Hand-over after the visit to a group of technical colleges and repair shops

They cut gears, splines, squares and hole circles on small milling machines. They need a tilting dividing head: it holds work on a spindle, turns it by exact fractions of a circle and sets it at an angle. We expect 400 a year.

**It must fit what they own**
- Chucks: 1 1/2 in, 8 threads an inch, centred on a 38.1 mm register. Arbors: Brown & Sharpe No. 8 taper. Bar up to 17 mm must pass right through.
- Tables: 16 mm T-slots, M12 bolts.
- Tailstocks: adjustable from 90 to 120 mm above the table.
- Index plates: 110 mm across, 19 mm bore, three M4 screws on a 31 mm circle, 9 mm thick with the sector arms. Cranks: 12.5 mm bore, two flats 8 mm apart. Their charts assume 40 crank turns to one spindle turn. We don't supply plates or cranks.

**Use**
- Tilt from 5 degrees below level to upright, read to one degree.
- Cutting load 1,000 N at the spindle nose, across or along the spindle, and 30 N m of twist.
- Indexing error within 90 arc seconds.
- The spindle must stay put when the crank is let go, yet spin freely by hand for setting up.
- Wet swarf every day, and an oil can for care. Their own fitter must be able to take up wear without new main parts.

**Limits**
- One person lifts it on and off: 16 kg at most.
- At most 220 mm across the table, without plate and crank, because the guards close in front.
- The nose must stay within 230 mm of the table at every tilt, or there is no room left under the cutter.
- Factory cost: 600 euros at most.

## Design

## What the loads come to

The nose ends 102 mm from the tilt axis, so 1,000 N there twists the tilt clamp with 102 N m. The 30 N m on the spindle would put 30/0.035 = 860 N on the indexing gear at a 35 mm pitch radius. Turning is slow and by hand. Stiffness, play and wear therefore decide more than strength.

## Tilting a spindle in 220 mm of width

The spindle runs across a drum of 140 mm diameter. An upright on the left carries the drum by a 90 mm spigot and a flat face, and a low cradle supports it on the right. The indexing unit comes out above the cradle and swings with the drum.

| Choice | Taken | Alternative, and why it loses |
|---|---|---|
| Drum support | One upright and a low cradle, 198 mm overall | A second 22 mm upright, with lock and oiler still in reach outside it, makes about 219 mm, and needs a window for the indexing unit through 110° of swing |
| Centre height | 100 mm | At 90 mm the spindle's tail, sweeping 79 mm, comes within 11 mm of the table and hits the 17 mm foot |
| Tilt clamp | Two bolts in a circular T-slot | One bolt on the tilt axis would have to anchor where the gear wheel turns |
| 40:1 drive | Single-start worm, 40 teeth | Two starts need 80 teeth: at module 1.75 the wheel is 143.5 mm, larger than the drum |
| Front bearing | Plain cone in the drum's iron | A 40 × 68 mm taper roller bearing reaches 34 mm from the spindle axis and breaks into the T-slot, whose floor is at 27.5 mm; it also costs more |
| Worm release | Eccentric sleeve in one round bore | A sliding carrier needs guideways and a gib |

## Holding the angle

Each M10 nut at 45 N m pulls 45/(0.2 × 0.010) = 22.5 kN. Two hold 45,000 × 0.12 × 0.055 = 297 N m, nearly three times the need. The bolt heads press the slot's 4.5 mm lip straight onto the upright, so the lip is squeezed and not bent. The slot's ends stop the swing at -10° and 100°. The scale has a line for every degree and a stamped number at every tenth.

## A spindle that neither wedges nor rattles

The front journal is a 1:15 cone, 41 mm at its large end. If it also took the thrust, 1,000 N would press it with 1,000/(0.033 + 0.1) = 7.5 kN and drag with 15 N m at a friction of 0.1. A bronze ring behind the spindle's collar takes the thrust instead, and drags with 2.2 N m. Facing 0.15 mm off the ring closes the cone by 0.01 mm on the diameter, which is how wear is taken up.

A bronze bush carries the rear. Its flange, a hardened washer and a nut take pull and set the end float.

The 19 mm bore passes the bar. A low key under the wheel leaves 2.8 mm of wall above that bore; a standard-height key would leave 1.5 mm. The wheel sits on a taper, so it centres without play.

## Indexing, release and lock

The worm has a 24 mm pitch diameter and a 4.2° lead angle. It holds by itself while friction stays above tan 4.2° × cos 20° = 0.07.

Its sleeve is 2.6 mm eccentric. Turning it 120° lifts the worm 3.9 mm, against the 3.5 mm by which the teeth overlap. A dog-point screw in a curved slot holds the setting, and leaves about 15° past the new mesh for wear, with the dog point still seated. The drum is only 4.4 mm thick above the sleeve, too thin for a 6 mm ball oiler, so the oil hole there is closed by an M5 button-head screw cut to 4 mm. Its head stops it short of the sleeve.

The worm should not carry the cut. A screw presses a hollowed bronze shoe on a straight band of the front journal. With 25 N m on the key it pushes 25/(0.2 × 0.014) = 8.9 kN and holds 8,900 × 0.1 × 2 × 0.0197 = 35 N m, counting shoe and opposite seat. The screw lies 70 mm from the worm's axis, so a key passes the rim of the 110 mm index plate.

## Where the 600 euros go

A throated wheel needs a hobber with radial infeed, and a hardened worm needs a thread grinder. We have neither, and the cost aim at 400 a year doesn't allow for them. The wheel is hobbed straight across, the worm is finish-cut in toughened steel, and the pair is lapped by hand.

| Pieces | Material | Process, and what it asks of the shape |
|---|---|---|
| Base | Cast iron | Sand cast, milled, painted; 1° draft, fillets, machining stock |
| Drum | Cast iron | Cored casting, turned and bored, scale numbers stamped; the core's opening also passes the wheel |
| Spindle | Steel C45 | Turned, front induction hardened, ground; reliefs at shoulders |
| Worm wheel | Phosphor bronze | Turned, broached, hobbed; free run-out for the hob |
| Worm, worm shaft | 42CrMo4 | Turned and threaded from toughened bar |
| Sleeve | Cast iron | Turned from continuous-cast bar, journal off centre |
| Bush, thrust ring, lock shoe | Phosphor bronze | Turned; shoe hollowed and keywayed |
| Thrust washer | Steel C45 | Turned, hardened, ground |
| Clamp bolts, lock screw | 42CrMo4 | Turned; heads milled, socket broached |
| Clamp nuts, worm nut, table keys | Steel C45 | Turned, or milled from flat |
| End-float nut, thread protector, crank washer | 11SMnPb30 | Turned, blackened |
| Nut pad | Copper | Parted from rod |

Bought: screws, clamp washers, spring pins, wheel key, slotted wheel nut and four ball oilers.

## Building it from the inside out

1. Press bush, three oilers and shoe pin into the drum. Face the thrust ring to suit and lay it in.
2. Put the shaft through the sleeve, set and lock the worm nut, then press on and pin the worm. Fit the sleeve's oiler, the crank washer and its screw.
3. Bring the wheel and its nut in through the drum's open left end, and pass the keyed spindle through both.
4. Tighten the wheel nut. Fit washer and end-float nut, and set the play.
5. Slide in the worm unit with the worm lifted, turn it into mesh and fit its screw. Lap, wash, oil and reset, then close the oil hole with its plug.
6. Fit lock shoe, lock screw and thread protector.
7. Feed the clamp bolts into the T-slot, offer the drum to the keyed base, and fit washers and nuts.

## Against the brief

| Target | Verdict |
|---|---|
| Chucks, arbors, plates, cranks, T-slot, M12 bolts | Met; nose 1 1/2-8 with 38.1 mm register, No. 8 socket, 19 mm hub, three M4 on 31 mm, 12.5 mm shaft with flats 8 mm apart, table keys 15.97 mm wide, bolt slots 13 mm |
| 17 mm bar | Met, 19 mm |
| Tailstock 90 to 120 mm | Met, 100 mm |
| 40 turns | Met, one start on 40 teeth |
| Tilt -5° to 90°, read to 1° | Met, -10° to 100°; the tail clears the foot by 4 mm at its lowest. Every tenth degree has its number stamped on the drum, because with bare lines an angle is easily set ten degrees out |
| 1,000 N at the nose | Met; the clamp holds 297 N m against 102; along the spindle, the ring bears 1,000/476 = 2.1 MPa |
| 30 N m twist | Not sure; the lock's 35 N m needs a friction of 0.1, and under 0.086 it slips. Test it oiled; 30 N m on the key would give 42 |
| 90 arc seconds | To be tested; the worm's 0.01 mm end play alone is 0.01/35 rad = 59 arc seconds, and the 0.08 mm backlash is 471. Always cranking one way takes up both, which leaves the 90, or 0.015 mm at the pitch circle, for teeth and bearings; the tooth-spacing tolerance must still be set |
| Holds by itself, spins free | Spins free, 0.4 mm clear when released. Holding needs a friction above 0.07, to be proved with oil; if it creeps, the lead angle must shrink |
| Wet swarf | To be tested; close fits and ball oilers, but no rubber seals. A screw plug closes the oil hole over the sleeve, which would let swarf into its fit if left open |
| Wear taken up | Met at ring, end-float nut, worm nut and sleeve; side wear of the rear bush needs a new bush, and wear of its soft journal a new spindle, which stays open |
| 16 kg | Met, 14.4 kg |
| 220 mm across | Met, 198 mm |
| Nose within 230 mm | Met, 204 mm at the worst tilt, protector on |
| 600 euros | Not costed; plain bearings, the straight-hobbed wheel and the unground worm serve it; piece prices and hours must be worked out before release |

Weak spots still open:
- Before lapping, worm and wheel touch at a point. I estimate 1,400 MPa at 30 N m on one tooth, and about half that after lapping; both are to be tested, and first checked against what the bronze bears. The lock should carry every cut.
- The rear journal is ground but soft, because hardening is spent on the nose, socket and cone. Harden it too, or show that it lasts.
- The mesh is found by feel after each release; a stop that returns the sleeve to it has yet to be designed.
- The protector's ribs and some cut edges of base and drum need deburring by hand.

design.py (build123d, millimetres) builds the pieces and their assembly, and ends with product, the parts list, where each made piece names the folder of its shop programs. Its other words: bodies: what moves as one, the first standing still; joins: how the copies of a body hold; joints: a tree, each at 0 in the pose drawn; after: joints that move first; holds_by: the pair that keeps a setting, or hand, or load; stops: copies that meet at the end of a range; couples: gears, screws, belts and cables; order: each copy with the way it comes from, and how far; show: about six seconds of the product at work; stands: false if it is held, hung or bolted down; mounted: what a wall, door or bench holds; comes_out: pulls right out; carries: the load of its use; yearly: how many are made in a year; spec: the ratings, loads, sizes and flows of such a product; turn: leaves its place by turning. Part 1 of 2:

FILE: design.py
"""Tilting dividing head, 40:1, with a 1 1/2-8 spindle nose."""
from math import acos, atan, atan2, cos, degrees, hypot, pi, radians, sin, tan

from build123d import *

# Sizes along x and y count from where the tilt axis (x) crosses the spindle (y).
# Angles about the tilt axis count from the nose, upward.
# Index plate, sector arms and crank are exchangeable equipment: the flange and the shaft's flats take them.

# Base: a foot, a round upright at the left that carries the drum, a cradle at the right
CENTRE_H = 100
DRAFT = 1
FOOT_W, FOOT_L, FOOT_T, FOOT_CORNER, FOOT_EDGE = 141, 146, 17, 15, 5
CAST_R, STOCK = 3, 3.5
LEG_W = 100
CHEEK_R, CHEEK_X, RIM_X, LEG_X, FACE_Z = 66, -65, -54.5, -44, 38
CRADLE_X, CRADLE_W, CRADLE_L, CRADLE_H = 47, 26, 96, 36
BOLT_SLOT_W, BOLT_SLOT_Y, BOLT_SLOT_ROUND = 13, 58, 4  # for M12 table bolts
SEAT_W, SEAT_Z = 26, 14
ZERO_AT, TILT = 130, (-10, 100)  # degrees, of scale and swing alike
LINES_AT, LINE_DEPTH, LINE_ANGLE = (0, ZERO_AT), 0.3, 60

# Table keys for a 16 mm T-slot
KEY_W, KEY_L, KEY_H, KEY_SUNK, KEY_Y = 16, 22, 9, 4, 36
KEY_CORNER, KEY_SCREW_D, KEY_HOLE_D, KEY_BORE_D, KEY_BORE_H = 1, 5, 5.5, 10, 5.5

# Drum
DRUM_R, WAIST_R, WAIST_X = 70, 69.5, 31.5
FACE_X, END_X = -43, 58
PLAY, SLIP = 0.04, 0.03  # on the diameter, in running and in sliding fits
SPIGOT_D, SPIGOT_L, RECESS_H, SWIVEL_PLAY = 90, 6, 7, 0.08
ROOM_R, ROOM_FRONT, ROOM_REAR, ROOM_END, ROOM_CORNER = 41.5, -22, 32, 42, 8
TICK_BANKS = (43, 71, 99, 127)  # the vee of each tick stands upright to the nearest of these
TICK_L = {10: 5.5, 5: 4, 1: 2.8}  # every ten, five and one degrees
NUMBER_X, NUMBER_SIZE = -35, 4.2  # stamped with 3 mm punches at the end of every ten-degree line
OILER_D, OILER_L, OILER_PROUD, OIL_WAY_D, OIL_WAY_L = 6, 6, 0.6, 3, 32
OILER_SEAT = OILER_L  # so the reamer runs out below the oiler
OILER_AT = (26, 155, 128)  # for the cone, the rear bush and the worm
WORM_WAY_SLANT, WORM_WAY_L = 22, 30  # the worm's oil way points at the mesh
OIL_HOLE_D, OIL_HOLE_L, OIL_HOLE_AT = 5, 8, 98  # tapped M5 for its plug
OIL_PLUG_L = 4  # the drum is 4.4 thick here, and the sleeve turns right below

# Tilt clamp: two nuts draw the drum against the upright by bolts whose heads run in a circular T-slot; its ends stop the swing;
# tightened to 45 N m they hold 300 N m
CLAMP_R, CLAMP_AT, CLAMP_SEAT_X, CLAMP_SEAT_D = 55, (35, 215), -62.5, 21
CLAMP_NUT_AF, CLAMP_NUT_H, WASHER_T = 16, 12, 2
BOLT_D, BOLT_PITCH, BOLT_L, BOLT_THREAD = 10, 1.5, 37.5, 17
NECK_W, LIP, TEE_W, TEE_H = 11, 4.5, 18, 11
HEAD_W, HEAD_H, HEAD_ARC = 17.4, 10.5, 8
TEE_OVER = HEAD_ARC / 2 - degrees((TEE_W - HEAD_W) / 2 / CLAMP_R)
TEE_FROM, TEE_TO = CLAMP_AT[1] - TILT[1] - TEE_OVER, CLAMP_AT[0] + 360 - TILT[0] + TEE_OVER
ENTRY_AT, ENTRY_W, ENTRY_ARC = (TEE_FROM + TEE_TO) / 2, 18.6, 10

# Spindle
NOSE_D, NOSE_PITCH, NOSE_Y, SHOULDER_Y = 38.1, 25.4 / 8, -102, -80  # 1 1/2-8 UN
REGISTER_L, NOSE_RELIEF_D, NOSE_RELIEF_L = 5.5, 33.8, 3  # a ground 1 1/2 in register centres the chuck
REGISTER_Y = SHOULDER_Y - REGISTER_L
UNDERCUT, UNDERCUT_L = 0.3, 1  # the grinding wheel's run-out at a shoulder
SOCKET_D, SOCKET_TAPER, THROUGH_D = 22.8, 0.501 / 12, 19  # Brown & Sharpe No. 8 taper; it runs out into the bore, which passes the tang
COLLAR_D, MOUTH_D = 48, 48.2
BAND_L, LOCK_Y = 14, -44  # the lock bears on a straight band that runs out into the cone
JOURNAL_D, TAIL_Y = 28, 77
FINE, RELIEF_L, RELIEF_DEEP = 1.5, 3, 1.15  # pitch and reliefs of the two rear threads
WHEEL_SEAT_D, WHEEL_THREAD_D, WHEEL_THREAD_L, TAIL_THREAD_D = 31, 30, 10, 27  # the wheel is centred on a taper, and this is its small end
PKEY_W, PKEY_H, PKEY_L, PKEY_SUNK, PKEY_WAY = 10, 6, 20, 3.7, 2.5  # DIN 6885-3 low key

# Front bearing: the cone carries the side load, and a bronze ring behind the collar carries the thrust;
# the ring is faced at assembly to give the cone its play, and again to take up wear
CONE_D, CONE_Y, CONE_END, TAPER, CONE_PLAY = 41, -60, -23, 1 / 15, 0.03
RING_BORE_D, RING_T = 41.2, 3
COLLAR_END = CONE_Y - RING_T

# Rear bearing: the nut draws the collar up to the ring and is locked by a grub screw over a pad
BUSH_D, BUSH_L, BUSH_Y, BUSH_FLANGE_T = 35, 26, 58, 3  # the bush fills its seat, and so covers the mouth of the slanted oil way
PRESS, BUSH_PLAY = 0.04, 0.08  # H7/s6; the press closes the bore by 0.03, which leaves 0.05 of this play
BUSH_GROOVE_D, BUSH_GROOVE_W, BUSH_OIL_Z = 33, 4, -18.5
REAR_D, REAR_RECESS_D, THRUST_BORE_D, THRUST_T, END_FLOAT, TAKE_UP = 42, 46, 28.2, 3, 0.01, 1
NUT_L, GRUB_D, GRUB_Z, PAD_D, PAD_L = 12, 5, 7, 4, 2
SPANNER_D, SPANNER_DEEP, SPANNER_R = 4, 5, 17.5
THRUST_Y = BUSH_Y + BUSH_FLANGE_T + END_FLOAT
NUT_Y = THRUST_Y + THRUST_T

# Thread protector
CAP_L, CAP_NECK_D, CAP_RIM_D, CAP_ROUND = 21.5, 48.6, 50, 2.5
CAP_BORE_D, CAP_BORE_L = 38.2, 6.5  # it passes over the register
RIB_D, RIB_FROM, RIB_TO, RIBS = 52.6, 5.5, 16, 18
FLUTE_W, FLUTE_R = 3, 26.6  # round-bottomed flutes

# Worm gear
# The hobber has no radial infeed and the grinder no lead: the wheel is hobbed straight across from hard-drawn bronze, without a throat,
# the worm is finish-cut in toughened steel, and at assembly the pair is lapped until it bears on 4 mm of each flank
MODULE, TEETH, PRESSURE, BACKLASH = 1.75, 40, 20, 0.08
WORM_Y, WORM_PITCH_D = 8, 24
LEAD, PITCH_R = pi * MODULE, MODULE * TEETH / 2
WORM_Z = PITCH_R + WORM_PITCH_D / 2
HELIX = round(degrees(atan(MODULE / WORM_PITCH_D)), 1)
WHEEL_D, WHEEL_W, WHEEL_HUB_D, WHEEL_HUB_L = MODULE * (TEETH + 2), 14, 48, 12
WHEEL_FACE, WHEEL_END = WORM_Y - WHEEL_W / 2, WORM_Y + WHEEL_W / 2
PKEY_Y = (WHEEL_FACE - WHEEL_HUB_L + WHEEL_END - RELIEF_L) / 2
WORM_D, WORM_ROOT_D = WORM_PITCH_D + 2 * MODULE, WORM_PITCH_D - 2.5 * MODULE
WORM_ROOT_W = LEAD / 2 - 2.5 * MODULE * tan(radians(PRESSURE))
WORM_L, WORM_HUB_D, WORM_HUB_L, WORM_BORE_D, WORM_PRESS = 24, 19, 8, 12, 0.02
WHEEL_NUT_D, WHEEL_NUT_L = 45, 9
PIN_D, PIN_L = 4, 18
WORM_END = WORM_L / 2 + WORM_HUB_L
PIN_Z = WORM_END - WORM_HUB_L / 2

# Worm nut: it runs on the shaft up to the sleeve to take out the end play, and is locked by a brass-tipped screw
WORM_NUT_D, WORM_NUT_L, WORM_NUT_X, WORM_NUT_PITCH, END_PLAY = 24, 8, 14, 1, 0.01
TIP_SCREW_D, TIP_SCREW_L, TOMMY_D, TOMMY_DEEP = 4, 5, 3, 3

# Worm sleeve: its journal lies off the worm's axis, so turning it sets the backlash or lifts the worm 3.9 mm, clear of the wheel
SLEEVE_D, THROW, RELEASE, CHAMBER_X = 34, 2.6, 120, -22  # the worm meshes RELEASE degrees from the top of its throw
OFF_Y, OFF_Z = -THROW * sin(radians(RELEASE)), -THROW * cos(radians(RELEASE))
SLEEVE_Y, SLEEVE_Z, SLEEVE_X = WORM_Y + OFF_Y, WORM_Z + OFF_Z, WORM_NUT_X + WORM_NUT_L + END_PLAY
# The set screw's dog point stands in a curved slot, whose ends stop the sleeve; it runs WEAR degrees past the mesh when new
GROOVE_D, GROOVE_W, GROOVE_END_D, WEAR, DOG_D, DOG_L = 30, 5.8, 12, 20, 5.5, 2.25
SET_X, SET_AT, SET_D, SET_L, SET_PITCH = 46, 53, 8, 10, 1.25
BOSS_D, BOSS_END, SLEEVE_NECK_D, NECK_FILLET = 42, 66, 29.5, 2
FLANGE_D, FLANGE_X, FLANGE_END, HUB_D, HUB_END = 43, 79, 87, 19, 96.5
SLEEVE_OILER_X, SLEEVE_OILER_AT = 72.5, 90
PLATE_PCD, PLATE_SCREW_D, PLATE_SCREW_DEEP = 31, 4, 5  # for the index plate

# Worm shaft
SHAFT_D, SHAFT_THREAD_END = 14, 25
SHAFT_COLLAR_END, CRANK_D, SHAFT_END = 99.5, 12.5, 117
FLATS_AF, FLATS_L, FLATS_AT = 8, 4, -38
CRANK_SCREW_D, CRANK_SCREW_DEEP, CRANK_WASHER_BORE, CRANK_WASHER_T = 5, 11, 5.3, 1.2

# Spindle lock: the stub is a screw that presses a hollowed shoe on the spindle, and holds 35 N m, oiled, when tightened to 25 N m;
STUB_X, STUB_END, STUB_ROUND = 57.5, 80.5, 2
LOCK_D, LOCK_PITCH, LOCK_X, LOCK_BORE_D, LOCK_BORE_X, LOCK_TAP_X, LOCK_DRILL_X = 14, 1.5, 34, 14.5, 55, 32, 29.5
LOCK_AF, LOCK_SOCKET, LOCK_PILOT_D, LOCK_PILOT = 8, 10, 8.1, 12
SHOE_D, SHOE_X, DRAW_D, DRAW_DEEP = 12, 18, 4, 6  # an M4 screw in its back aims the shoe and draws it out
GUIDE_D, GUIDE_L, GUIDE_X, GUIDE_IN = 2, 10, 22.5, 1.5  # a pin in a keyway keeps the shoe from turning
KEYWAY_W, KEYWAY_DEEP, KEYWAY_END = 2.5, 3, 25
LOCK_HOLE = [(LOCK_BORE_D, LOCK_BORE_X), (LOCK_D, LOCK_TAP_X), (LOCK_D - LOCK_PITCH, LOCK_DRILL_X), (SHOE_D, 0)]

EDGE = 0.5


def half(*points):
    """Half a section through the Z axis, from (radius, z) corners."""
    with BuildSketch(Plane.XZ) as section:
        Polygon(*points, align=None)
    return section.sketch


def broken(r, z0, z1, edge):
    """A cylinder's line with a chamfer at each end; edge is negative on an outside."""
    return [(r + edge, z0), (r, z0 + abs(edge)), (r, z1 - abs(edge)), (r + edge, z1)] if edge else [(r, z0), (r, z1)]


def ring(bore, d, z0, z1, edge=EDGE):
    """Half the section of a ring or plug with broken edges."""
    return half(*broken(d / 2, z0, z1, -edge), *broken(bore / 2, z0, z1, edge if bore else 0)[::-1])


def radial(angle, r, x=0, y=0, z=0):
    """A place at radius r about an axis along x; its Z points outward."""
    return Pos(x, y, z) * Rot(90 - angle, 0, 0) * Pos(0, 0, r)


def drilled(d, depth, point=118):
    """A blind hole with its drill point, down from z = 0."""
    with BuildPart() as hole:
        revolve(half((0, 1), (d / 2, 1), (d / 2, -depth), (0, -depth - d / 2 / tan(radians(point / 2)))), Axis.Z)
    return hole.part


def vee(length):
    """An engraved line along x, to each side of the origin, which lies on its floor."""
    with BuildPart() as line:
        with BuildSketch(Plane.YZ):
            Polygon((0, 0), (tan(radians(LINE_ANGLE / 2)), 1), (-tan(radians(LINE_ANGLE / 2)), 1), align=None)
        extrude(amount=length, both=True)
    return line.part


def cone_r(y):
    return (CONE_D - (y - CONE_Y) * TAPER) / 2


def seat_r(y):
    return (WHEEL_SEAT_D + (WHEEL_END - y) * TAPER) / 2


def tangent(r):
    """Where the cheek's leg meets a circle of radius r, as (y, z)."""
    a = atan2(FOOT_T - CENTRE_H, LEG_W / 2) + acos(r / hypot(LEG_W / 2, CENTRE_H - FOOT_T))
    return r * cos(a), CENTRE_H + r * sin(a)


def drafted(x0, x1, z0, z1):
    """A block behind the parting at y = 0, which it draws from."""
    with BuildPart() as block:
        with Locations((x0, 0, z0)):
            Box(x1 - x0, FOOT_L / 2, z1 - z0, align=Align.MIN)
        draft(block.faces().filter_by(Axis.Y, reverse=True), Plane.ZX, DRAFT)
    return block.part


def cheek_layer(r, within, stock=0):
    """One layer of the upright: a circle on a tapering leg that flares into the foot."""
    y, z = tangent(r)
    root = FOOT_T - 2
    with BuildPart() as layer:
        with BuildSketch(Plane.YZ) as outline:
            with BuildLine():
                Polyline((y, z), (LEG_W / 2, root), (LEG_W / 2 + 9, root), (LEG_W / 2 + 9, 5), (0, 5))
                mirror(about=Plane.YZ)
                ThreePointArc((y, z), (0, CENTRE_H + r), (-y, z))
            make_face()
            fillet([v for v in outline.vertices() if abs(abs(v.X) - LEG_W / 2) < 0.01], 2 * CAST_R)
            if stock:
                with Locations((0, CENTRE_H)):
                    Circle(r + stock)
        extrude(amount=-FOOT_W / 2)
        add(within, mode=Mode.INTERSECT)
    return layer.part


def base_casting(rim_stock=0):
    """Foot, upright and cradle as cast, with stock under the foot and on the swivel face."""
    top = 2 * CENTRE_H
    with BuildPart() as cheek:
        add(cheek_layer(CHEEK_R, drafted(CHEEK_X, LEG_X - 3, 0, top)))
        fillet([e for e in cheek.faces().sort_by(Axis.X)[0].edges() if e.center().Y > 1 and e.center().Z > 6], CAST_R)
    with BuildPart() as cradle:
        add(drafted(CRADLE_X - CRADLE_W / 2, CRADLE_X + CRADLE_W / 2, 0, CRADLE_H))
        Box(FOOT_W, CRADLE_L, top, mode=Mode.INTERSECT)
        fillet([e for e in cradle.edges() if e.center().Y > 1 and e.center().Z > 6], CAST_R / 2)
    with BuildPart() as inner:
        add([drafted(RIM_X, LEG_X, 0, top), drafted(LEG_X - 3, LEG_X + 8, 0, FOOT_T)])
        fillet(inner.edges().sort_by_distance((LEG_X, FOOT_L / 4, FOOT_T))[0], CAST_R)
        add(drafted(LEG_X - 3, FACE_X + STOCK, FACE_Z, top))
    with BuildPart() as casting:
        add(drafted(-FOOT_W / 2, FOOT_W / 2, -STOCK, FOOT_T))
        fillet([e for e in casting.edges() if e.center().Y > FOOT_L / 2 - 1 and abs(e.center().X) > 1], FOOT_CORNER)
        fillet([e for e in casting.edges() if e.center().Z > FOOT_T - 2 and e.center().Y > 1], FOOT_EDGE)
        add(cradle.part)
        fillet([e for e in casting.edges(Select.NEW) if e.center().Z < FOOT_T + 1], CAST_R)
        add(cheek.part)
        add(cheek_layer(DRUM_R, inner.part, rim_stock))
        mirror(about=Plane.XZ)
    return casting.part


def make_base():
    axis = Plane.YZ.shift_origin((0, 0, CENTRE_H))
    with BuildPart() as base:
        add(base_casting())
        split(bisect_by=Plane.XY)
        # swivel face, recess for the drum's spigot, and cradle
        with Locations((FACE_X, 0, FACE_Z - 1)):
            Box(2 * STOCK, FOOT_L, 2 * CENTRE_H, align=(Align.MIN, Align.CENTER, Align.MIN), mode=Mode.SUBTRACT)
        with BuildSketch(axis.offset(FACE_X)):
            Circle(SPIGOT_D / 2)
        extrude(amount=-RECESS_H, mode=Mode.SUBTRACT)
        with BuildSketch(axis):
            Circle(DRUM_R + SWIVEL_PLAY / 2)
        extrude(amount=FOOT_W / 2, mode=Mode.SUBTRACT)
        # clamp bolts
        with Locations(*[radial(a, CLAMP_R, CLAMP_SEAT_X - 2, z=CENTRE_H) * Rot(0, -90, 0) for a in CLAMP_AT]):
            CounterBoreHole(NECK_W / 2, CLAMP_SEAT_D / 2, 2, 30)
        # zero line and centre-height line
        with Locations(*[radial(a, DRUM_R - LINE_DEPTH, FACE_X, z=CENTRE_H) for a in LINES_AT]):
            add(vee(FACE_X - RIM_X + 1), mode=Mode.SUBTRACT)
        # table bolt slots with their seats
        for width, z in ((BOLT_SLOT_W, 0), (SEAT_W, SEAT_Z)):
            with BuildSketch(Plane.XY.offset(z)), GridLocations(0, 2 * BOLT_SLOT_Y + 30, 1, 2):
                SlotCenterToCenter(30, width, rotation=90)
            extrude(amount=FOOT_T - z + 1, mode=Mode.SUBTRACT)
        with BuildSketch(), PolarLocations(FOOT_L / 2 - BOLT_SLOT_ROUND, 2, 90):
            Rectangle(BOLT_SLOT_ROUND + 1, BOLT_SLOT_W + 2 * BOLT_SLOT_ROUND, align=(Align.MIN, Align.CENTER))
            with GridLocations(0, BOLT_SLOT_W + 2 * BOLT_SLOT_ROUND, 1, 2):
                Circle(BOLT_SLOT_ROUND, mode=Mode.SUBTRACT)
        extrude(amount=FOOT_T, mode=Mode.SUBTRACT)
        # key groove and its screws
        Box(KEY_W, FOOT_L, 2 * KEY_SUNK, mode=Mode.SUBTRACT)
        with GridLocations(0, 2 * KEY_Y, 1, 2):
            Cylinder(KEY_SCREW_D / 2, 2 * FOOT_T, mode=Mode.SUBTRACT)
    return base.part


def drum_room(x0):
    """The cored room for the wheel, open from x0."""
    with BuildPart() as room:
        with BuildSketch(Plane.YZ.offset(x0)) as section:
            Circle(ROOM_R)
            with Locations(((ROOM_FRONT + ROOM_REAR) / 2, 0)):
                Rectangle(ROOM_REAR - ROOM_FRONT, 3 * ROOM_R, mode=Mode.INTERSECT)
            fillet(section.vertices(), ROOM_CORNER)
        extrude(amount=ROOM_END - x0)
        fillet(room.faces().sort_by(Axis.X)[-1].edges(), CAST_R + 1)
    return room.part


TICKS = [(ZERO_AT - n, next(length for step, length in TICK_L.items() if n % step == 0), min(TICK_BANKS, key=lambda bank: abs(ZERO_AT - n - bank))) for n in range(TILT[0], TILT[1] + 1)]
SPIGOT_R, SPIGOT_X = (SPIGOT_D - SWIVEL_PLAY) / 2, FACE_X - SPIGOT_L
STEP = [(WAIST_R, WAIST_X - 0.5), (WAIST_R - 0.5, WAIST_X), (DRUM_R, WAIST_X + 1)]
DRUM = [(SPIGOT_R - EDGE, SPIGOT_X), (SPIGOT_R, SPIGOT_X + EDGE), (SPIGOT_R, FACE_X), (DRUM_R, FACE_X), *[(r, -x) for r, x in STEP[::-1]], *STEP, (DRUM_R, END_X - EDGE), (DRUM_R - EDGE, END_X)]
SEAT = [(MOUTH_D / 2, -DRUM_R), (MOUTH_D / 2, CONE_Y), *[(cone_r(y) + CONE_PLAY / 2, y) for y in (CONE_Y, ROOM_FRONT + 4)]]
SET_PLACE = radial(SET_AT, GROOVE_D / 2 + SET_L, SET_X, SLEEVE_Y, SLEEVE_Z)
OIL_HOLE, OILER_HOLES = radial(OIL_HOLE_AT, DRUM_R, SET_X), [radial(a, WAIST_R) for a in OILER_AT]
WORM_WAY = OILER_HOLES[2] * Pos(0, 0, -OILER_SEAT / 2) * Rot(-WORM_WAY_SLANT, 0, 0)
GUIDE_HOLE, GUIDE_DEEP = radial(0, -CONE_Y, GUIDE_X), LOCK_Y - SHOE_D / 2 + GUIDE_IN - CONE_Y
ALONG_X, ALONG_Y = Rot(0, 90, 0), Rot(-90, 0, 0)

def make_drum():
    with BuildPart() as drum:
        revolve(ALONG_X * half((0, SPIGOT_X), *DRUM, (0, END_X)), Axis.X)
        add(drum_room(SPIGOT_X), mode=Mode.SUBTRACT)
        # spindle seats: thrust face and cone in front, bush and recess behind
        revolve(ALONG_Y * half((0, -DRUM_R), *SEAT, (BUSH_D / 2, SEAT[-1][1]), (BUSH_D / 2, BUSH_Y), (REAR_RECESS_D / 2, BUSH_Y),
                               (REAR_RECESS_D / 2, DRUM_R), (0, DRUM_R)), Axis.Y, mode=Mode.SUBTRACT)
        # circular T-slot with its entry
        for width, start, arc, x, depth in ((NECK_W, TEE_FROM, TEE_TO - TEE_FROM, FACE_X, LIP), (TEE_W, TEE_FROM, TEE_TO - TEE_FROM, FACE_X + LIP, TEE_H),
                                            (ENTRY_W, ENTRY_AT - ENTRY_ARC / 2, ENTRY_ARC, FACE_X, LIP + TEE_H)):
            with BuildSketch(Plane.YZ.offset(x)):
                with BuildLine(mode=Mode.PRIVATE):
                    path = CenterArc((0, 0), CLAMP_R, 180 - start, -arc)
                SlotArc(path, width)
            extrude(amount=depth, mode=Mode.SUBTRACT)
        # sleeve bore; counterbore, thread and shoe's guide of the lock
        for y, z, d, x in ((SLEEVE_Y, SLEEVE_Z, SLEEVE_D, CHAMBER_X), *[(LOCK_Y, 0, d, x) for d, x in LOCK_HOLE]):
            with Locations(Pos(END_X, y, z) * ALONG_X):
                Hole(d / 2, END_X - x)
        with Locations(GUIDE_HOLE):
            Hole(GUIDE_D / 2, GUIDE_DEEP)
        # set screw, oil hole and oilers
        with Locations(SET_PLACE):
            Hole(SET_D / 2, SET_L)
        with Locations(OIL_HOLE):
            Hole(OIL_HOLE_D / 2, OIL_HOLE_L)
        with Locations(OILER_HOLES):
            add(drilled(OILER_D, OILER_SEAT), mode=Mode.SUBTRACT)
        with Locations(OILER_HOLES[:2]):
            Hole(OIL_WAY_D / 2, OIL_WAY_L)
        with Locations(WORM_WAY):
            Hole(OIL_WAY_D / 2, WORM_WAY_L)
        # degree scale
        for length in TICK_L.values():
            with Locations(*[radial(a, DRUM_R - LINE_DEPTH, FACE_X) * Rot(a - bank, 0, 0) for a, long, bank in TICKS if long == length]):
                add(vee(length), mode=Mode.SUBTRACT)
        for n in range(TILT[0], TILT[1] + 1, 10):
            with BuildSketch(Plane(radial(ZERO_AT - n, DRUM_R - LINE_DEPTH, NUMBER_X) * Rot(0, 0, 90))):
                Text(str(n), NUMBER_SIZE, align=(Align.CENTER, Align.CENTER))
            extrude(amount=1, mode=Mode.SUBTRACT)
    return drum.part


JOURNAL_R, JOURNAL = (JOURNAL_D - BUSH_PLAY) / 2, (WHEEL_END + WHEEL_THREAD_L, NUT_Y - TAKE_UP)

BAND_Y, BAND_END = LOCK_Y - BAND_L / 2, LOCK_Y + BAND_L / 2
BAND_R = cone_r(BAND_END)
COLLAR = [(COLLAR_D / 2, COLLAR_END), (CONE_D / 2 - UNDERCUT, COLLAR_END), (CONE_D / 2 - UNDERCUT, CONE_Y)]
CONE = [(CONE_D / 2, CONE_Y), (cone_r(BAND_Y), BAND_Y), (BAND_R, BAND_Y), (BAND_R, BAND_END), (cone_r(CONE_END), CONE_END)]
WHEEL_SEAT = [(seat_r(y), y) for y in (CONE_END, WHEEL_END - RELIEF_L)]
PKEY_FLOOR = seat_r(PKEY_Y) - PKEY_SUNK


def spindle_outline():
    """The outside from the collar to the tail, as (radius, y)."""
    return [*COLLAR, *CONE, *WHEEL_SEAT, *thread_after(WHEEL_THREAD_D, WHEEL_END, JOURNAL[0]), (JOURNAL_R, JOURNAL[0]), (JOURNAL_R, JOURNAL[1]),
            *thread_after(TAIL_THREAD_D, JOURNAL[1] + RELIEF_L, TAIL_Y)]


def thread_after(d, start, end):
    """A fine thread from start to end, with its relief before it."""
    low = d / 2 - RELIEF_DEEP
    return [(low, start - RELIEF_L), (low, start), (d / 2, start), (d / 2, end - 1), (d / 2 - 1, end)]


SOCKET = [(SOCKET_D / 2 + 0.3, NOSE_Y), (SOCKET_D / 2, NOSE_Y + 0.3), (THROUGH_D / 2, NOSE_Y + 0.3 + (SOCKET_D - THROUGH_D) / SOCKET_TAPER)]
NOSE = [(NOSE_D / 2 - 1, NOSE_Y), (NOSE_D / 2, NOSE_Y + 1), (NOSE_D / 2, SHOULDER_Y), (COLLAR_D / 2 - EDGE, SHOULDER_Y), (COLLAR_D / 2, SHOULDER_Y + EDGE)]
NOSE_GROOVES = [(NOSE_RELIEF_D, REGISTER_Y - NOSE_RELIEF_L, REGISTER_Y), (NOSE_D - 2 * UNDERCUT, SHOULDER_Y - UNDERCUT_L, SHOULDER_Y)]


def make_spindle():
    with BuildPart() as spindle:
        revolve(half(*NOSE, *spindle_outline(), (THROUGH_D / 2, TAIL_Y), *SOCKET[::-1]), Axis.Z)
        for floor_d, start, end in NOSE_GROOVES:
            revolve(ring(floor_d, COLLAR_D, start, end, 0), Axis.Z, mode=Mode.SUBTRACT)
        with BuildSketch(Plane.YZ.offset(PKEY_FLOOR)), Locations((0, PKEY_Y)):
            SlotOverall(PKEY_L, PKEY_W, rotation=90)
        extrude(amount=PKEY_H, mode=Mode.SUBTRACT)
    return spindle.part


def make_thrust_ring():
    with BuildPart() as thrust_ring:
        revolve(ring(RING_BORE_D, COLLAR_D, 0, RING_T, 0), Axis.Z)
    return thrust_ring.part


CAP_BORE = [(CAP_BORE_D / 2 + EDGE, 0), (CAP_BORE_D / 2, EDGE), (CAP_BORE_D / 2, CAP_BORE_L)]
CAP_NECK = [(CAP_NECK_D / 2 - EDGE, 0), (CAP_NECK_D / 2, EDGE), (CAP_NECK_D / 2, RIB_FROM), (RIB_D / 2, RIB_FROM)]


def make_protector():
    with BuildPart() as protector:
        with BuildSketch(Plane.XZ) as section:
            Polygon(*CAP_NECK, (RIB_D / 2, RIB_TO), (CAP_RIM_D / 2, RIB_TO), (CAP_RIM_D / 2, CAP_L), *broken(NOSE_D / 2, 0, CAP_L, EDGE)[:1:-1],
                    (NOSE_D / 2, CAP_BORE_L), *CAP_BORE[::-1], align=None)
            fillet(section.vertices().group_by(Axis.Y)[-1].sort_by(Axis.X)[-1], CAP_ROUND)
        revolve(axis=Axis.Z)
        with BuildSketch(), PolarLocations(FLUTE_R, RIBS):
            Circle(FLUTE_W / 2)
        extrude(amount=RIB_TO, mode=Mode.SUBTRACT)
    return protector.part


def wheel_teeth():
    """The wheel's involute outline, a tooth on the X axis."""
    alpha = radians(PRESSURE)
    base_r, root_r = PITCH_R * cos(alpha), WHEEL_D / 2 - 2.25 * MODULE
    thick = LEAD / 2 - BACKLASH

    def flank(r, side):
        a = acos(min(base_r / r, 1))
        return Vector(r, 0).rotate(Axis.Z, side * degrees(thick / 2 / PITCH_R + tan(alpha) - alpha - tan(a) + a))

    radii = (root_r, (root_r + WHEEL_D / 2) / 2, WHEEL_D / 2)
    with BuildLine() as tooth:
        ThreePointArc(*[flank(r, -1) for r in radii])
        ThreePointArc(flank(WHEEL_D / 2, -1), (WHEEL_D / 2, 0), flank(WHEEL_D / 2, 1))
        ThreePointArc(*[flank(r, 1) for r in radii[::-1]])
        RadiusArc(flank(root_r, 1), flank(root_r, -1).rotate(Axis.Z, 360 / TEETH), -root_r)
    return Face(Wire([e.rotate(Axis.Z, n * 360 / TEETH) for n in range(TEETH) for e in tooth.edges()]))


WHEEL_HUB = [(WHEEL_HUB_D / 2 - EDGE, -WHEEL_HUB_L), (WHEEL_HUB_D / 2, EDGE - WHEEL_HUB_L), (WHEEL_HUB_D / 2, 0)]
WHEEL_BORE = [(seat_r(WHEEL_FACE + z) + out, z) for out, z in broken(0, -WHEEL_HUB_L, WHEEL_W, EDGE)]
PKEY_ROOF = seat_r(PKEY_Y) + PKEY_WAY


def make_wheel():
    twist = degrees(WHEEL_W * tan(radians(HELIX)) / PITCH_R)
    with BuildPart() as wheel:
        add(Solid.extrude_linear_with_rotation(Rot(0, 0, -twist / 2) * wheel_teeth(), (0, 0, 0), (0, 0, WHEEL_W), twist))
        revolve(half((0, -WHEEL_HUB_L), *WHEEL_HUB, (0, 0)), Axis.Z)
        revolve(half((0, -WHEEL_HUB_L), *WHEEL_BORE, (0, WHEEL_W)), Axis.Z, mode=Mode.SUBTRACT)
        Box(PKEY_ROOF, PKEY_W, 3 * WHEEL_W, align=(Align.MIN, Align.CENTER, Align.CENTER), mode=Mode.SUBTRACT)
    return wheel.part


WORM = [(WORM_ROOT_D / 2 + 1, -WORM_L / 2), (WORM_D / 2, 1.5 - WORM_L / 2), (WORM_D / 2, WORM_L / 2), (WORM_HUB_D / 2, WORM_L / 2),
        (WORM_HUB_D / 2, WORM_END - EDGE), (WORM_HUB_D / 2 - EDGE, WORM_END)]
WORM_BORE = broken(WORM_BORE_D / 2, -WORM_L / 2, WORM_END, 0.3)


def make_worm():
    low, high = WORM_ROOT_D / 2, WORM_D / 2 + 0.3
    wide = WORM_ROOT_W / 2 + (high - low) * tan(radians(PRESSURE))
    with BuildPart() as gap:
        with BuildLine():
            Helix(LEAD, LEAD, low)
        sweep(half((low, -WORM_ROOT_W / 2), (high, -wide), (high, wide), (low, WORM_ROOT_W / 2)), is_frenet=True)
    with BuildPart() as worm:
        revolve(half(*WORM, *WORM_BORE[::-1]), Axis.Z)
        for turn in range(-3, 3):
            add(Pos(0, 0, turn * LEAD) * gap.part, mode=Mode.SUBTRACT)
        with Locations(Pos(0, 0, PIN_Z) * ALONG_X):
            Hole(PIN_D / 2)
    return worm.part


TIP_SCREW_HOLE, TOMMY_HOLE = radial(180, WORM_NUT_D / 2, z=WORM_NUT_L / 2), radial(0, WORM_NUT_D / 2, z=WORM_NUT_L / 2)


def make_worm_nut():
    with BuildPart() as nut:
        revolve(ring(SHAFT_D, WORM_NUT_D, 0, WORM_NUT_L), Axis.Z)
        with Locations(TIP_SCREW_HOLE):
            Hole(TIP_SCREW_D / 2, WORM_NUT_D / 2)
        add(TOMMY_HOLE * drilled(TOMMY_D, TOMMY_DEEP), mode=Mode.SUBTRACT)
    return nut.part


SHAFT_SEAT_R, SHAFT_R = (WORM_BORE_D + WORM_PRESS) / 2, (SHAFT_D - PLAY) / 2
SHAFT_INNER = [(SHAFT_SEAT_R - EDGE, -WORM_END), (SHAFT_SEAT_R, 1 - WORM_END), (SHAFT_SEAT_R, WORM_L / 2), (SHAFT_R - 0.3, WORM_L / 2), (SHAFT_R, WORM_L / 2 + 0.3),
               (SHAFT_R, HUB_END), (HUB_D / 2 - EDGE, HUB_END), (HUB_D / 2, HUB_END + EDGE)]
SHAFT_OUTER = [(HUB_D / 2, SHAFT_COLLAR_END - EDGE), (HUB_D / 2 - EDGE, SHAFT_COLLAR_END), (CRANK_D / 2, SHAFT_COLLAR_END), (CRANK_D / 2, SHAFT_END)]


def make_worm_shaft():
    with BuildPart() as shaft:
        revolve(half((0, -WORM_END), *SHAFT_INNER, *SHAFT_OUTER, (0, SHAFT_END)), Axis.Z)
        with Locations(Pos(0, 0, SHAFT_END) * Rot(0, 0, FLATS_AT)), GridLocations(FLATS_AF + CRANK_D, 0, 2, 1):
            Box(CRANK_D, CRANK_D, 2 * FLATS_L, mode=Mode.SUBTRACT)
        with Locations((0, 0, SHAFT_END)):
            Hole(CRANK_SCREW_D / 2, CRANK_SCREW_DEEP)
        with Locations(Pos(0, 0, -PIN_Z) * ALONG_X):
            Hole(PIN_D / 2)
    return shaft.part


SLEEVE_R, ECCENTRIC = (SLEEVE_D - PLAY) / 2, Pos(-OFF_Z, OFF_Y)
GROOVE_R, GROOVE_FROM, GROOVE_ARC = (GROOVE_D + GROOVE_END_D) / 2, 270 - SET_AT - RELEASE, RELEASE + WEAR
SLEEVE_OIL_HOLE = ECCENTRIC * Pos(-GROOVE_D / 2, 0, SET_X) * Rot(0, -90, 0)
PLATE_HOLES = [Pos(0, 0, FLANGE_END) * place for place in PolarLocations(PLATE_PCD / 2, 3)]
SLEEVE_JOURNAL = [(SLEEVE_R - EDGE, SLEEVE_X), (SLEEVE_R, SLEEVE_X + EDGE), (SLEEVE_R, END_X)]
SLEEVE_NECK = [(BOSS_D / 2, BOSS_END - EDGE), (BOSS_D / 2 - EDGE, BOSS_END), (SLEEVE_NECK_D / 2, BOSS_END), (SLEEVE_NECK_D / 2, FLANGE_X),
               (FLANGE_D / 2 - EDGE, FLANGE_X), (FLANGE_D / 2, FLANGE_X + EDGE)]
SLEEVE_FRONT = [(FLANGE_D / 2, FLANGE_END - EDGE), (FLANGE_D / 2 - EDGE, FLANGE_END), (HUB_D / 2, FLANGE_END), (HUB_D / 2, HUB_END - EDGE), (HUB_D / 2 - EDGE, HUB_END)]
SLEEVE_BORE = broken(SHAFT_D / 2, SLEEVE_X, HUB_END, 0.3)
SLEEVE_OILER = Rot(0, -90, 0) * radial(SLEEVE_OILER_AT, SLEEVE_NECK_D / 2, SLEEVE_OILER_X)


def make_sleeve():
    with BuildPart() as sleeve:
        with BuildSketch(Plane.XZ) as section:
            Polygon((0, END_X), (BOSS_D / 2, END_X), *SLEEVE_NECK, *SLEEVE_FRONT, (0, HUB_END), align=None)
            fillet([v for v in section.vertices() if abs(v.X - SLEEVE_NECK_D / 2) < 0.01], NECK_FILLET)
        revolve(axis=Axis.Z)
        # eccentric journal with the set screw's slot
        revolve(ECCENTRIC * half((0, SLEEVE_X), *SLEEVE_JOURNAL, (0, END_X)), Axis(ECCENTRIC))
        with BuildSketch(Plane(ECCENTRIC).offset(SET_X)):
            with BuildLine(mode=Mode.PRIVATE):
                path = CenterArc((0, 0), GROOVE_R, GROOVE_FROM, GROOVE_ARC)
            SlotArc(path, GROOVE_END_D)
        extrude(amount=GROOVE_W / 2, both=True, mode=Mode.SUBTRACT)
        revolve(half((0, SLEEVE_X), *SLEEVE_BORE, (0, HUB_END)), Axis.Z, mode=Mode.SUBTRACT)
        with Locations(PLATE_HOLES):
            Hole(PLATE_SCREW_D / 2, PLATE_SCREW_DEEP)
        with Locations(SLEEVE_OILER):
            add(drilled(OILER_D, OILER_SEAT), mode=Mode.SUBTRACT)
        with Locations(SLEEVE_OILER, SLEEVE_OIL_HOLE):
            Hole(OIL_WAY_D / 2, GROOVE_D / 2)
    return sleeve.part


BUSH_R = (BUSH_D + PRESS) / 2
BUSH = [(BUSH_R - 0.3, -BUSH_L), (BUSH_R, 1 - BUSH_L), (BUSH_R, 0), (REAR_D / 2, 0), (REAR_D / 2, BUSH_FLANGE_T)]
BUSH_OIL_HOLE = Pos(0, -BUSH_GROOVE_D / 2, BUSH_OIL_Z) * Rot(90, 0, 0)
BUSH_BORE = broken(JOURNAL_D / 2, -BUSH_L, BUSH_FLANGE_T, EDGE)


def make_bush():
    with BuildPart() as bush:
        revolve(half(*BUSH, *BUSH_BORE[::-1]), Axis.Z)
        revolve(ring(BUSH_GROOVE_D, REAR_D, BUSH_OIL_Z - BUSH_GROOVE_W / 2, BUSH_OIL_Z + BUSH_GROOVE_W / 2, 0), Axis.Z, mode=Mode.SUBTRACT)
        with Locations(BUSH_OIL_HOLE):
            Hole(OIL_WAY_D / 2, BUSH_R)
    return bush.part


def make_thrust_washer():
    with BuildPart() as washer:
        revolve(ring(THRUST_BORE_D, REAR_D, 0, THRUST_T), Axis.Z)
    return washer.part


SPANNER_HOLES = [Pos(x, 0, NUT_L) for x in (-SPANNER_R, SPANNER_R)]
GRUB_HOLE = Pos(0, -REAR_D / 2, GRUB_Z) * Rot(90, 0, 0)


def make_float_nut():
    with BuildPart() as nut:
        revolve(ring(TAIL_THREAD_D, REAR_D, 0, NUT_L), Axis.Z)
        with Locations(SPANNER_HOLES):
            Hole(SPANNER_D / 2, SPANNER_DEEP)
        with Locations(GRUB_HOLE):
            Hole(GRUB_D / 2, REAR_D / 2)
    return nut.part


def make_pad():
    with BuildPart() as pad:
        revolve(ring(0, PAD_D, 0, PAD_L, 0), Axis.Z)
    return pad.part


def make_crank_washer():
    with BuildPart() as washer:
        revolve(ring(CRANK_WASHER_BORE, CRANK_D, 0, CRANK_WASHER_T, 0), Axis.Z)
    return washer.part


LOCK = [(LOCK_D / 2 - 1.2, LOCK_X), (LOCK_D / 2, LOCK_X + 1.2)]


def make_lock_screw():
    with BuildPart() as screw:
        revolve(half((0, LOCK_X), *LOCK, (LOCK_D / 2, STUB_END), (0, STUB_END)), Axis.Z)
        fillet(screw.edges().sort_by(Axis.Z)[-1], STUB_ROUND)
        add(Pos(0, 0, STUB_END) * drilled(LOCK_PILOT_D, LOCK_PILOT, 140), mode=Mode.SUBTRACT)
        with BuildSketch(Plane.XY.offset(STUB_END)):
            RegularPolygon(LOCK_AF / 2, 6, major_radius=False)
        extrude(amount=-LOCK_SOCKET, mode=Mode.SUBTRACT)
    return screw.part


SHOE_R = (SHOE_D - PLAY) / 2
SHOE = [(SHOE_R - 0.3, LOCK_X), (SHOE_R, LOCK_X - 0.3), (SHOE_R, SHOE_X)]

def make_lock_shoe():
    with BuildPart() as shoe:
        revolve(half((0, LOCK_X), *SHOE, (0, SHOE_X)), Axis.Z)
        Cylinder(BAND_R, BAND_L, rotation=(90, 0, 0), mode=Mode.SUBTRACT)
        with BuildSketch(), Locations((0, -SHOE_D / 2)):
            SlotOverall(2 * KEYWAY_DEEP, KEYWAY_W, rotation=90)
        extrude(amount=KEYWAY_END, mode=Mode.SUBTRACT)
        with Locations((0, 0, LOCK_X)):
            Hole(DRAW_D / 2, DRAW_DEEP)
    return shoe.part


BOLT_SHANK = [(BOLT_D / 2 - 1, BOLT_L), (BOLT_D / 2, BOLT_L - 1), (BOLT_D / 2, 0)]


def make_clamp_bolt():
    with BuildPart() as bolt:
        with BuildSketch():
            with BuildLine(mode=Mode.PRIVATE):
                path = CenterArc((0, -CLAMP_R), CLAMP_R, 90 - HEAD_ARC / 2, HEAD_ARC)
            SlotArc(path, HEAD_W)
        extrude(amount=-HEAD_H)
        revolve(half((0, BOLT_L), *BOLT_SHANK, (0, 0)), Axis.Z)
    return bolt.part


NUT_CORNER = CLAMP_NUT_AF / 2 / cos(radians(30))
NUT_CROWN = [(NUT_CORNER + 0.2, CLAMP_NUT_H - 1), (CLAMP_NUT_AF / 2 - 0.3, CLAMP_NUT_H)]


def make_clamp_nut():
    with BuildPart() as nut:
        with BuildSketch():
            RegularPolygon(CLAMP_NUT_AF / 2, 6, major_radius=False)
        extrude(amount=CLAMP_NUT_H)
        revolve(half((0, 0), (NUT_CROWN[0][0], 0), *NUT_CROWN, (0, CLAMP_NUT_H)), Axis.Z, mode=Mode.INTERSECT)
        Hole(BOLT_D / 2)
    return nut.part


def make_table_key():
    with BuildPart() as key:
        Box(KEY_W - SLIP, KEY_L, KEY_H, align=(Align.CENTER, Align.CENTER, Align.MIN))
        chamfer(key.edges().filter_by(Axis.Z), KEY_CORNER)
        with Locations((0, 0, KEY_H)):
            CounterBoreHole(KEY_HOLE_D / 2, KEY_BORE_D / 2, KEY_BORE_H)
    return key.part


# Bought parts
def make_socket_screw(d, length, af, head_d=0, head_h=0, dome=0):
    """A cap or button screw; without a head, a set screw."""
    with BuildPart() as screw:
        revolve(ring(0, d, -length, 0, d / 10), Axis.Z)
        if head_d:
            Cylinder(head_d / 2, head_h, align=(Align.CENTER, Align.CENTER, Align.MIN))
            fillet(screw.edges().sort_by(Axis.Z)[-1], dome or 0.4)
        with BuildSketch(Plane.XY.offset(head_h)):
            RegularPolygon(af / 2, 6, major_radius=False)
        extrude(amount=-0.6 * af, mode=Mode.SUBTRACT)
    return screw.part


def make_sleeve_screw():
    with BuildPart() as screw:
        add(make_socket_screw(SET_D, SET_L - DOG_L, 4))
        revolve(ring(0, DOG_D, -SET_L, DOG_L - SET_L, 0), Axis.Z)
    return screw.part


def make_washer():
    with BuildPart() as washer:
        revolve(ring(10.5, 20, 0, WASHER_T, 0), Axis.Z)
    return washer.part


def make_pin(d, length):
    with BuildPart() as pin:
        revolve(ring(0.6 * d, d, 0, length, d / 20), Axis.Z, 340)
    return pin.part


def make_wheel_key():
    with BuildPart() as key:
        with BuildSketch():
            SlotOverall(PKEY_L, PKEY_W)
        extrude(amount=PKEY_H)
    return key.part


def make_wheel_nut():
    with BuildPart() as nut:
        revolve(ring(WHEEL_THREAD_D, WHEEL_NUT_D, 0, WHEEL_NUT_L), Axis.Z)
        with PolarLocations(WHEEL_NUT_D / 2, 4):
            Box(4, 5, 2 * WHEEL_NUT_L, mode=Mode.SUBTRACT)
    return nut.part


def make_oiler():
    """A thin cup with its ball; the spring is left out"""
    with BuildPart() as oiler:
        revolve(ring(0, OILER_D + 0.03, -OILER_L, 0, 0.3), Axis.Z)
        revolve(ring(0, OILER_D - 1, -OILER_L, -1.5, 0), Axis.Z, mode=Mode.SUBTRACT)
        Hole(1.6, 1)
        with Locations((0, 0, -1.2)):
            Sphere(1.5)
    return oiler.part


AXIS_Z = KEY_H - KEY_SUNK + CENTRE_H
ON_AXIS = Pos(0, 0, AXIS_Z)
ON_SPINDLE, ON_WORM, ON_LOCK = ON_AXIS * ALONG_Y, Pos(0, WORM_Y, AXIS_Z + WORM_Z) * ALONG_X, Pos(0, LOCK_Y, AXIS_Z) * ALONG_X

if __name__ == "__main__":
    bolt, washer, nut, oiler, table_key = make_clamp_bolt(), make_washer(), make_clamp_nut(), make_oiler(), make_table_key()
    key_screw = make_socket_screw(KEY_SCREW_D, 12, 4, 8.5, 5)
    clamps = [ON_AXIS * radial(a, CLAMP_R) * Rot(0, -90, 0) * Rot(0, 0, -90) for a in CLAMP_AT]
    keys = [Pos(0, y, KEY_H) * Rot(180, 0, 0) for y in (-KEY_Y, KEY_Y)]
    grub = ON_SPINDLE * Pos(0, -TAIL_THREAD_D / 2, NUT_Y + GRUB_Z) * Rot(90, 0, 0)
    assembly = Compound(children=[
        Pos(0, 0, KEY_H - KEY_SUNK) * make_base(),  # Base-1
        *[place * table_key for place in keys],  # Table key
        *[place * Pos(0, 0, KEY_H - KEY_BORE_H) * key_screw for place in keys],  # Key screw
        *[place * Pos(0, 0, -CLAMP_SEAT_X) * washer for place in clamps],  # Clamp washer
        *[place * Pos(0, 0, WASHER_T - CLAMP_SEAT_X) * Rot(0, 0, 20) * nut for place in clamps],  # Clamp nut
        *[place * Pos(0, 0, -FACE_X - LIP) * bolt for place in clamps],  # Clamp bolt
        ON_AXIS * make_drum(),  # Drum-1
        ON_SPINDLE * Pos(0, 0, BUSH_Y) * make_bush(),  # Rear bush-1
        ON_SPINDLE * Pos(0, 0, COLLAR_END) * make_thrust_ring(),  # Thrust ring-1
        *[ON_AXIS * radial(a, WAIST_R + OILER_PROUD) * oiler for a in OILER_AT],  # Oiler
        ON_WORM * SLEEVE_OILER * Pos(0, 0, OILER_PROUD) * oiler,  # Oiler-4
        ON_WORM * make_sleeve(),  # Sleeve-1
        ON_AXIS * SET_PLACE * make_sleeve_screw(),  # Sleeve screw-1
        ON_AXIS * OIL_HOLE * make_socket_screw(OIL_HOLE_D, OIL_PLUG_L, 3, 9.5, 2.75, 2.4),  # Oil plug-1
        ON_WORM * make_worm_shaft(),  # Worm shaft-1
        ON_WORM * Rot(180, 0, 0) * make_worm(),  # Worm-1
        ON_WORM * Pos(-PIN_L / 2, 0, -PIN_Z) * ALONG_X * make_pin(PIN_D, PIN_L),  # Worm pin-1
        ON_WORM * Pos(0, 0, WORM_NUT_X) * make_worm_nut(),  # Worm nut-1
        ON_WORM * Pos(0, 0, WORM_NUT_X) * TIP_SCREW_HOLE * make_socket_screw(TIP_SCREW_D, TIP_SCREW_L, 2),  # Worm nut screw-1
        ON_WORM * Pos(0, 0, SHAFT_END) * make_crank_washer(),  # Crank washer-1
        ON_WORM * Pos(0, 0, SHAFT_END + CRANK_WASHER_T) * make_socket_screw(CRANK_SCREW_D, 10, 3, 9.5, 2.75, 2.4),  # Crank screw-1
        ON_SPINDLE * make_spindle(),  # Spindle-1
        ON_SPINDLE * Pos(0, 0, SHOULDER_Y) * Rot(180, 0, 6) * make_protector(),  # Thread protector-1
        ON_SPINDLE * Pos(0, 0, WHEEL_FACE) * make_wheel(),  # Worm wheel-1
        ON_SPINDLE * Pos(PKEY_FLOOR, 0, PKEY_Y) * ALONG_X * make_wheel_key(),  # Wheel key-1
        ON_SPINDLE * Pos(0, 0, WHEEL_END) * make_wheel_nut(),  # Wheel nut-1
        ON_SPINDLE * Pos(0, 0, THRUST_Y) * make_thrust_washer(),  # Thrust washer-1
        ON_SPINDLE * Pos(0, 0, NUT_Y) * make_float_nut(),  # End-float nut-1
        grub * make_pad(),  # Nut pad-1
        grub * Pos(0, 0, PAD_L + 5) * make_socket_screw(GRUB_D, 5, 2.5),  # Grub screw-1
        ON_LOCK * make_lock_screw(),  # Lock screw-1
        ON_LOCK * make_lock_shoe(),  # Lock shoe-1
        ON_AXIS * GUIDE_HOLE * Pos(0, 0, -GUIDE_DEEP) * make_pin(GUIDE_D, GUIDE_L),  # Shoe pin-1
    ])


def thread(male, d, pitch, start, end):
    return {"male": male, "d": d, "pitch": pitch, "from": start, "to": end}


def made(folder, material, finish, *threads):
    return {"folder": folder, "material": material, "finish": finish, **({"threads": list(threads)} if threads else {})}


def put(names, way, travel):
    return {"put": names.split(", "), "from": list(way), "travel": travel}


def outward(angle):
    return 0, -cos(radians(angle)), sin(radians(angle))


IRON, C45, FREE = "cast iron", "steel C45", "free-cutting steel 11SMnPb30"
LEFT, RIGHT, FRONT, REAR, ABOVE, BELOW = (-1, 0, 0), (1, 0, 0), (0, -1, 0), (0, 1, 0), (0, 0, 1), (0, 0, -1)
SLACK = {"front nut": 120, "rear nut": 120}
ON_SLEEVE = [END_X, SLEEVE_Y, AXIS_Z + SLEEVE_Z]
product = {
    "name": "Tilting dividing head",
    "yearly": 400,
    "pieces": {
        "Base": made("base", IRON, "#35332f paint"),  # its rim and other machined faces are masked and stay bright
        "Drum": made("drum", IRON, "steel", thread(False, LOCK_D, LOCK_PITCH, [LOCK_BORE_X, LOCK_Y, 0], [LOCK_TAP_X, LOCK_Y, 0])),
        "Spindle": made("spindle", C45, "steel", thread(True, NOSE_D, NOSE_PITCH, [0, 0, NOSE_Y], [0, 0, REGISTER_Y - NOSE_RELIEF_L]),
                        thread(True, WHEEL_THREAD_D, FINE, [0, 0, WHEEL_END], [0, 0, JOURNAL[0]]),
                        thread(True, TAIL_THREAD_D, FINE, [0, 0, JOURNAL[1] + RELIEF_L], [0, 0, TAIL_Y])),
        "Thread protector": made("protector", FREE, "blackened steel", thread(False, NOSE_D, NOSE_PITCH, [0, 0, CAP_BORE_L], [0, 0, CAP_L])),
        "Worm wheel": made("wheel", "phosphor bronze", "bronze"),
        "Rear bush": made("bush", "phosphor bronze", "bronze"),
        "Thrust ring": made("thrust_ring", "phosphor bronze", "bronze"),
        "Thrust washer": made("thrust_washer", C45, "steel"),
        "End-float nut": made("float_nut", FREE, "blackened steel", thread(False, TAIL_THREAD_D, FINE, [0, 0, 0], [0, 0, NUT_L])),
        "Nut pad": made("pad", "copper", "copper"),
        "Sleeve": made("sleeve", IRON, "steel"),
        "Worm shaft": made("worm_shaft", "alloy steel 42CrMo4", "steel", thread(True, SHAFT_D, WORM_NUT_PITCH, [0, 0, WORM_L / 2], [0, 0, SHAFT_THREAD_END])),
        "Worm nut": made("worm_nut", C45, "steel", thread(False, SHAFT_D, WORM_NUT_PITCH, [0, 0, 0], [0, 0, WORM_NUT_L])),
        "Worm": made("worm", "alloy steel 42CrMo4", "steel"),
        "Crank washer": made("crank_washer", FREE, "blackened steel"),
        "Lock screw": made("lock_screw", "alloy steel 42CrMo4", "steel", thread(True, LOCK_D, LOCK_PITCH, [0, 0, LOCK_X], [0, 0, STUB_X])),
        "Lock shoe": made("lock_shoe", "phosphor bronze", "bronze"),
        "Clamp bolt": made("clamp_bolt", "alloy steel 42CrMo4", "blackened steel", thread(True, BOLT_D, BOLT_PITCH, [0, 0, BOLT_L - BOLT_THREAD], [0, 0, BOLT_L])),
        "Clamp nut": made("clamp_nut", C45, "blackened steel", thread(False, BOLT_D, BOLT_PITCH, [0, 0, 0], [0, 0, CLAMP_NUT_H])),
        "Table key": made("table_key", C45, "steel"),
        "Key screw": {"bought": "ISO4762 M5x12"},
        "Clamp washer": {"bought": "ISO7089 M10"},
        "Sleeve screw": {"bought": "dog-point set screw ISO 4028 M8x10", "material": "steel", "finish": "blackened steel", "grams": 2.3,
                         "threads": [thread(True, SET_D, SET_PITCH, [0, 0, DOG_L - SET_L], [0, 0, 0])]},
        "Grub screw": {"bought": "ISO4026 M5x5", "finish": "blackened steel"},
        "Oil plug": {"bought": "button-head screw M5, cut to 4 mm", "material": "steel", "finish": "blackened steel", "grams": 1.7,
                     "threads": [thread(True, OIL_HOLE_D, 0.8, [0, 0, -OIL_PLUG_L], [0, 0, 0])]},
        "Worm nut screw": {"bought": "brass-tipped set screw M4x5", "material": "steel", "finish": "blackened steel", "grams": 0.4,
                           "threads": [thread(True, TIP_SCREW_D, 0.7, [0, 0, -TIP_SCREW_L], [0, 0, 0])]},
        "Crank screw": {"bought": "ISO7380 M5x10"},
        "Worm pin": {"bought": "slotted spring pin ISO 8752 4x18", "material": "spring steel", "finish": "blackened steel", "grams": 1.2},  # drawn as fitted; it is 4.5 across when free
        "Shoe pin": {"bought": "slotted spring pin ISO 8752 2x10", "material": "spring steel", "finish": "blackened steel", "grams": 0.2},
        "Wheel key": {"bought": "low parallel key DIN 6885-3 A 10x6x20", "material": "steel", "finish": "steel", "grams": 8},
        "Wheel nut": {"bought": "slotted locknut with its own locking screw, M30x1.5, 45 x 9", "material": "steel", "finish": "steel", "grams": 55,
                      "threads": [thread(False, WHEEL_THREAD_D, FINE, [0, 0, 0], [0, 0, WHEEL_NUT_L])]},  # the locking screw is not drawn
        "Oiler": {"bought": "press-in ball oiler 6 x 6, nickel-plated", "material": "brass", "finish": "steel", "grams": 0.6},
    },
    "bodies": {
        "frame": ["Base-1"],
        "front nut": ["Clamp nut-1"],
        "rear nut": ["Clamp nut-2"],
        "drum": ["Drum-1", "Rear bush-1", "Thrust ring-1", "Oiler-1", "Oiler-2", "Oiler-3", "Lock shoe-1", "Shoe pin-1", "Oil plug-1"],
        "sleeve screw": ["Sleeve screw-1"],
        "sleeve": ["Sleeve-1", "Oiler-4"],
        "worm": ["Worm shaft-1", "Worm-1", "Worm pin-1", "Worm nut-1", "Worm nut screw-1", "Crank washer-1", "Crank screw-1"],
        "protector": ["Thread protector-1"],
        "spindle": ["Spindle-1", "Worm wheel-1", "Wheel key-1", "Wheel nut-1", "Thrust washer-1", "End-float nut-1", "Nut pad-1", "Grub screw-1"],
        "lock": ["Lock screw-1"],
    },
    "joins": [*[[copy, "Drum-1", "press"] for copy in ("Rear bush-1", "Oiler-1", "Oiler-2", "Oiler-3", "Shoe pin-1")], ["Oiler-4", "Sleeve-1", "press"],
              ["Worm-1", "Worm shaft-1", "press"], ["Worm pin-1", "Worm-1", "press"], ["Worm pin-1", "Worm shaft-1", "press"]],
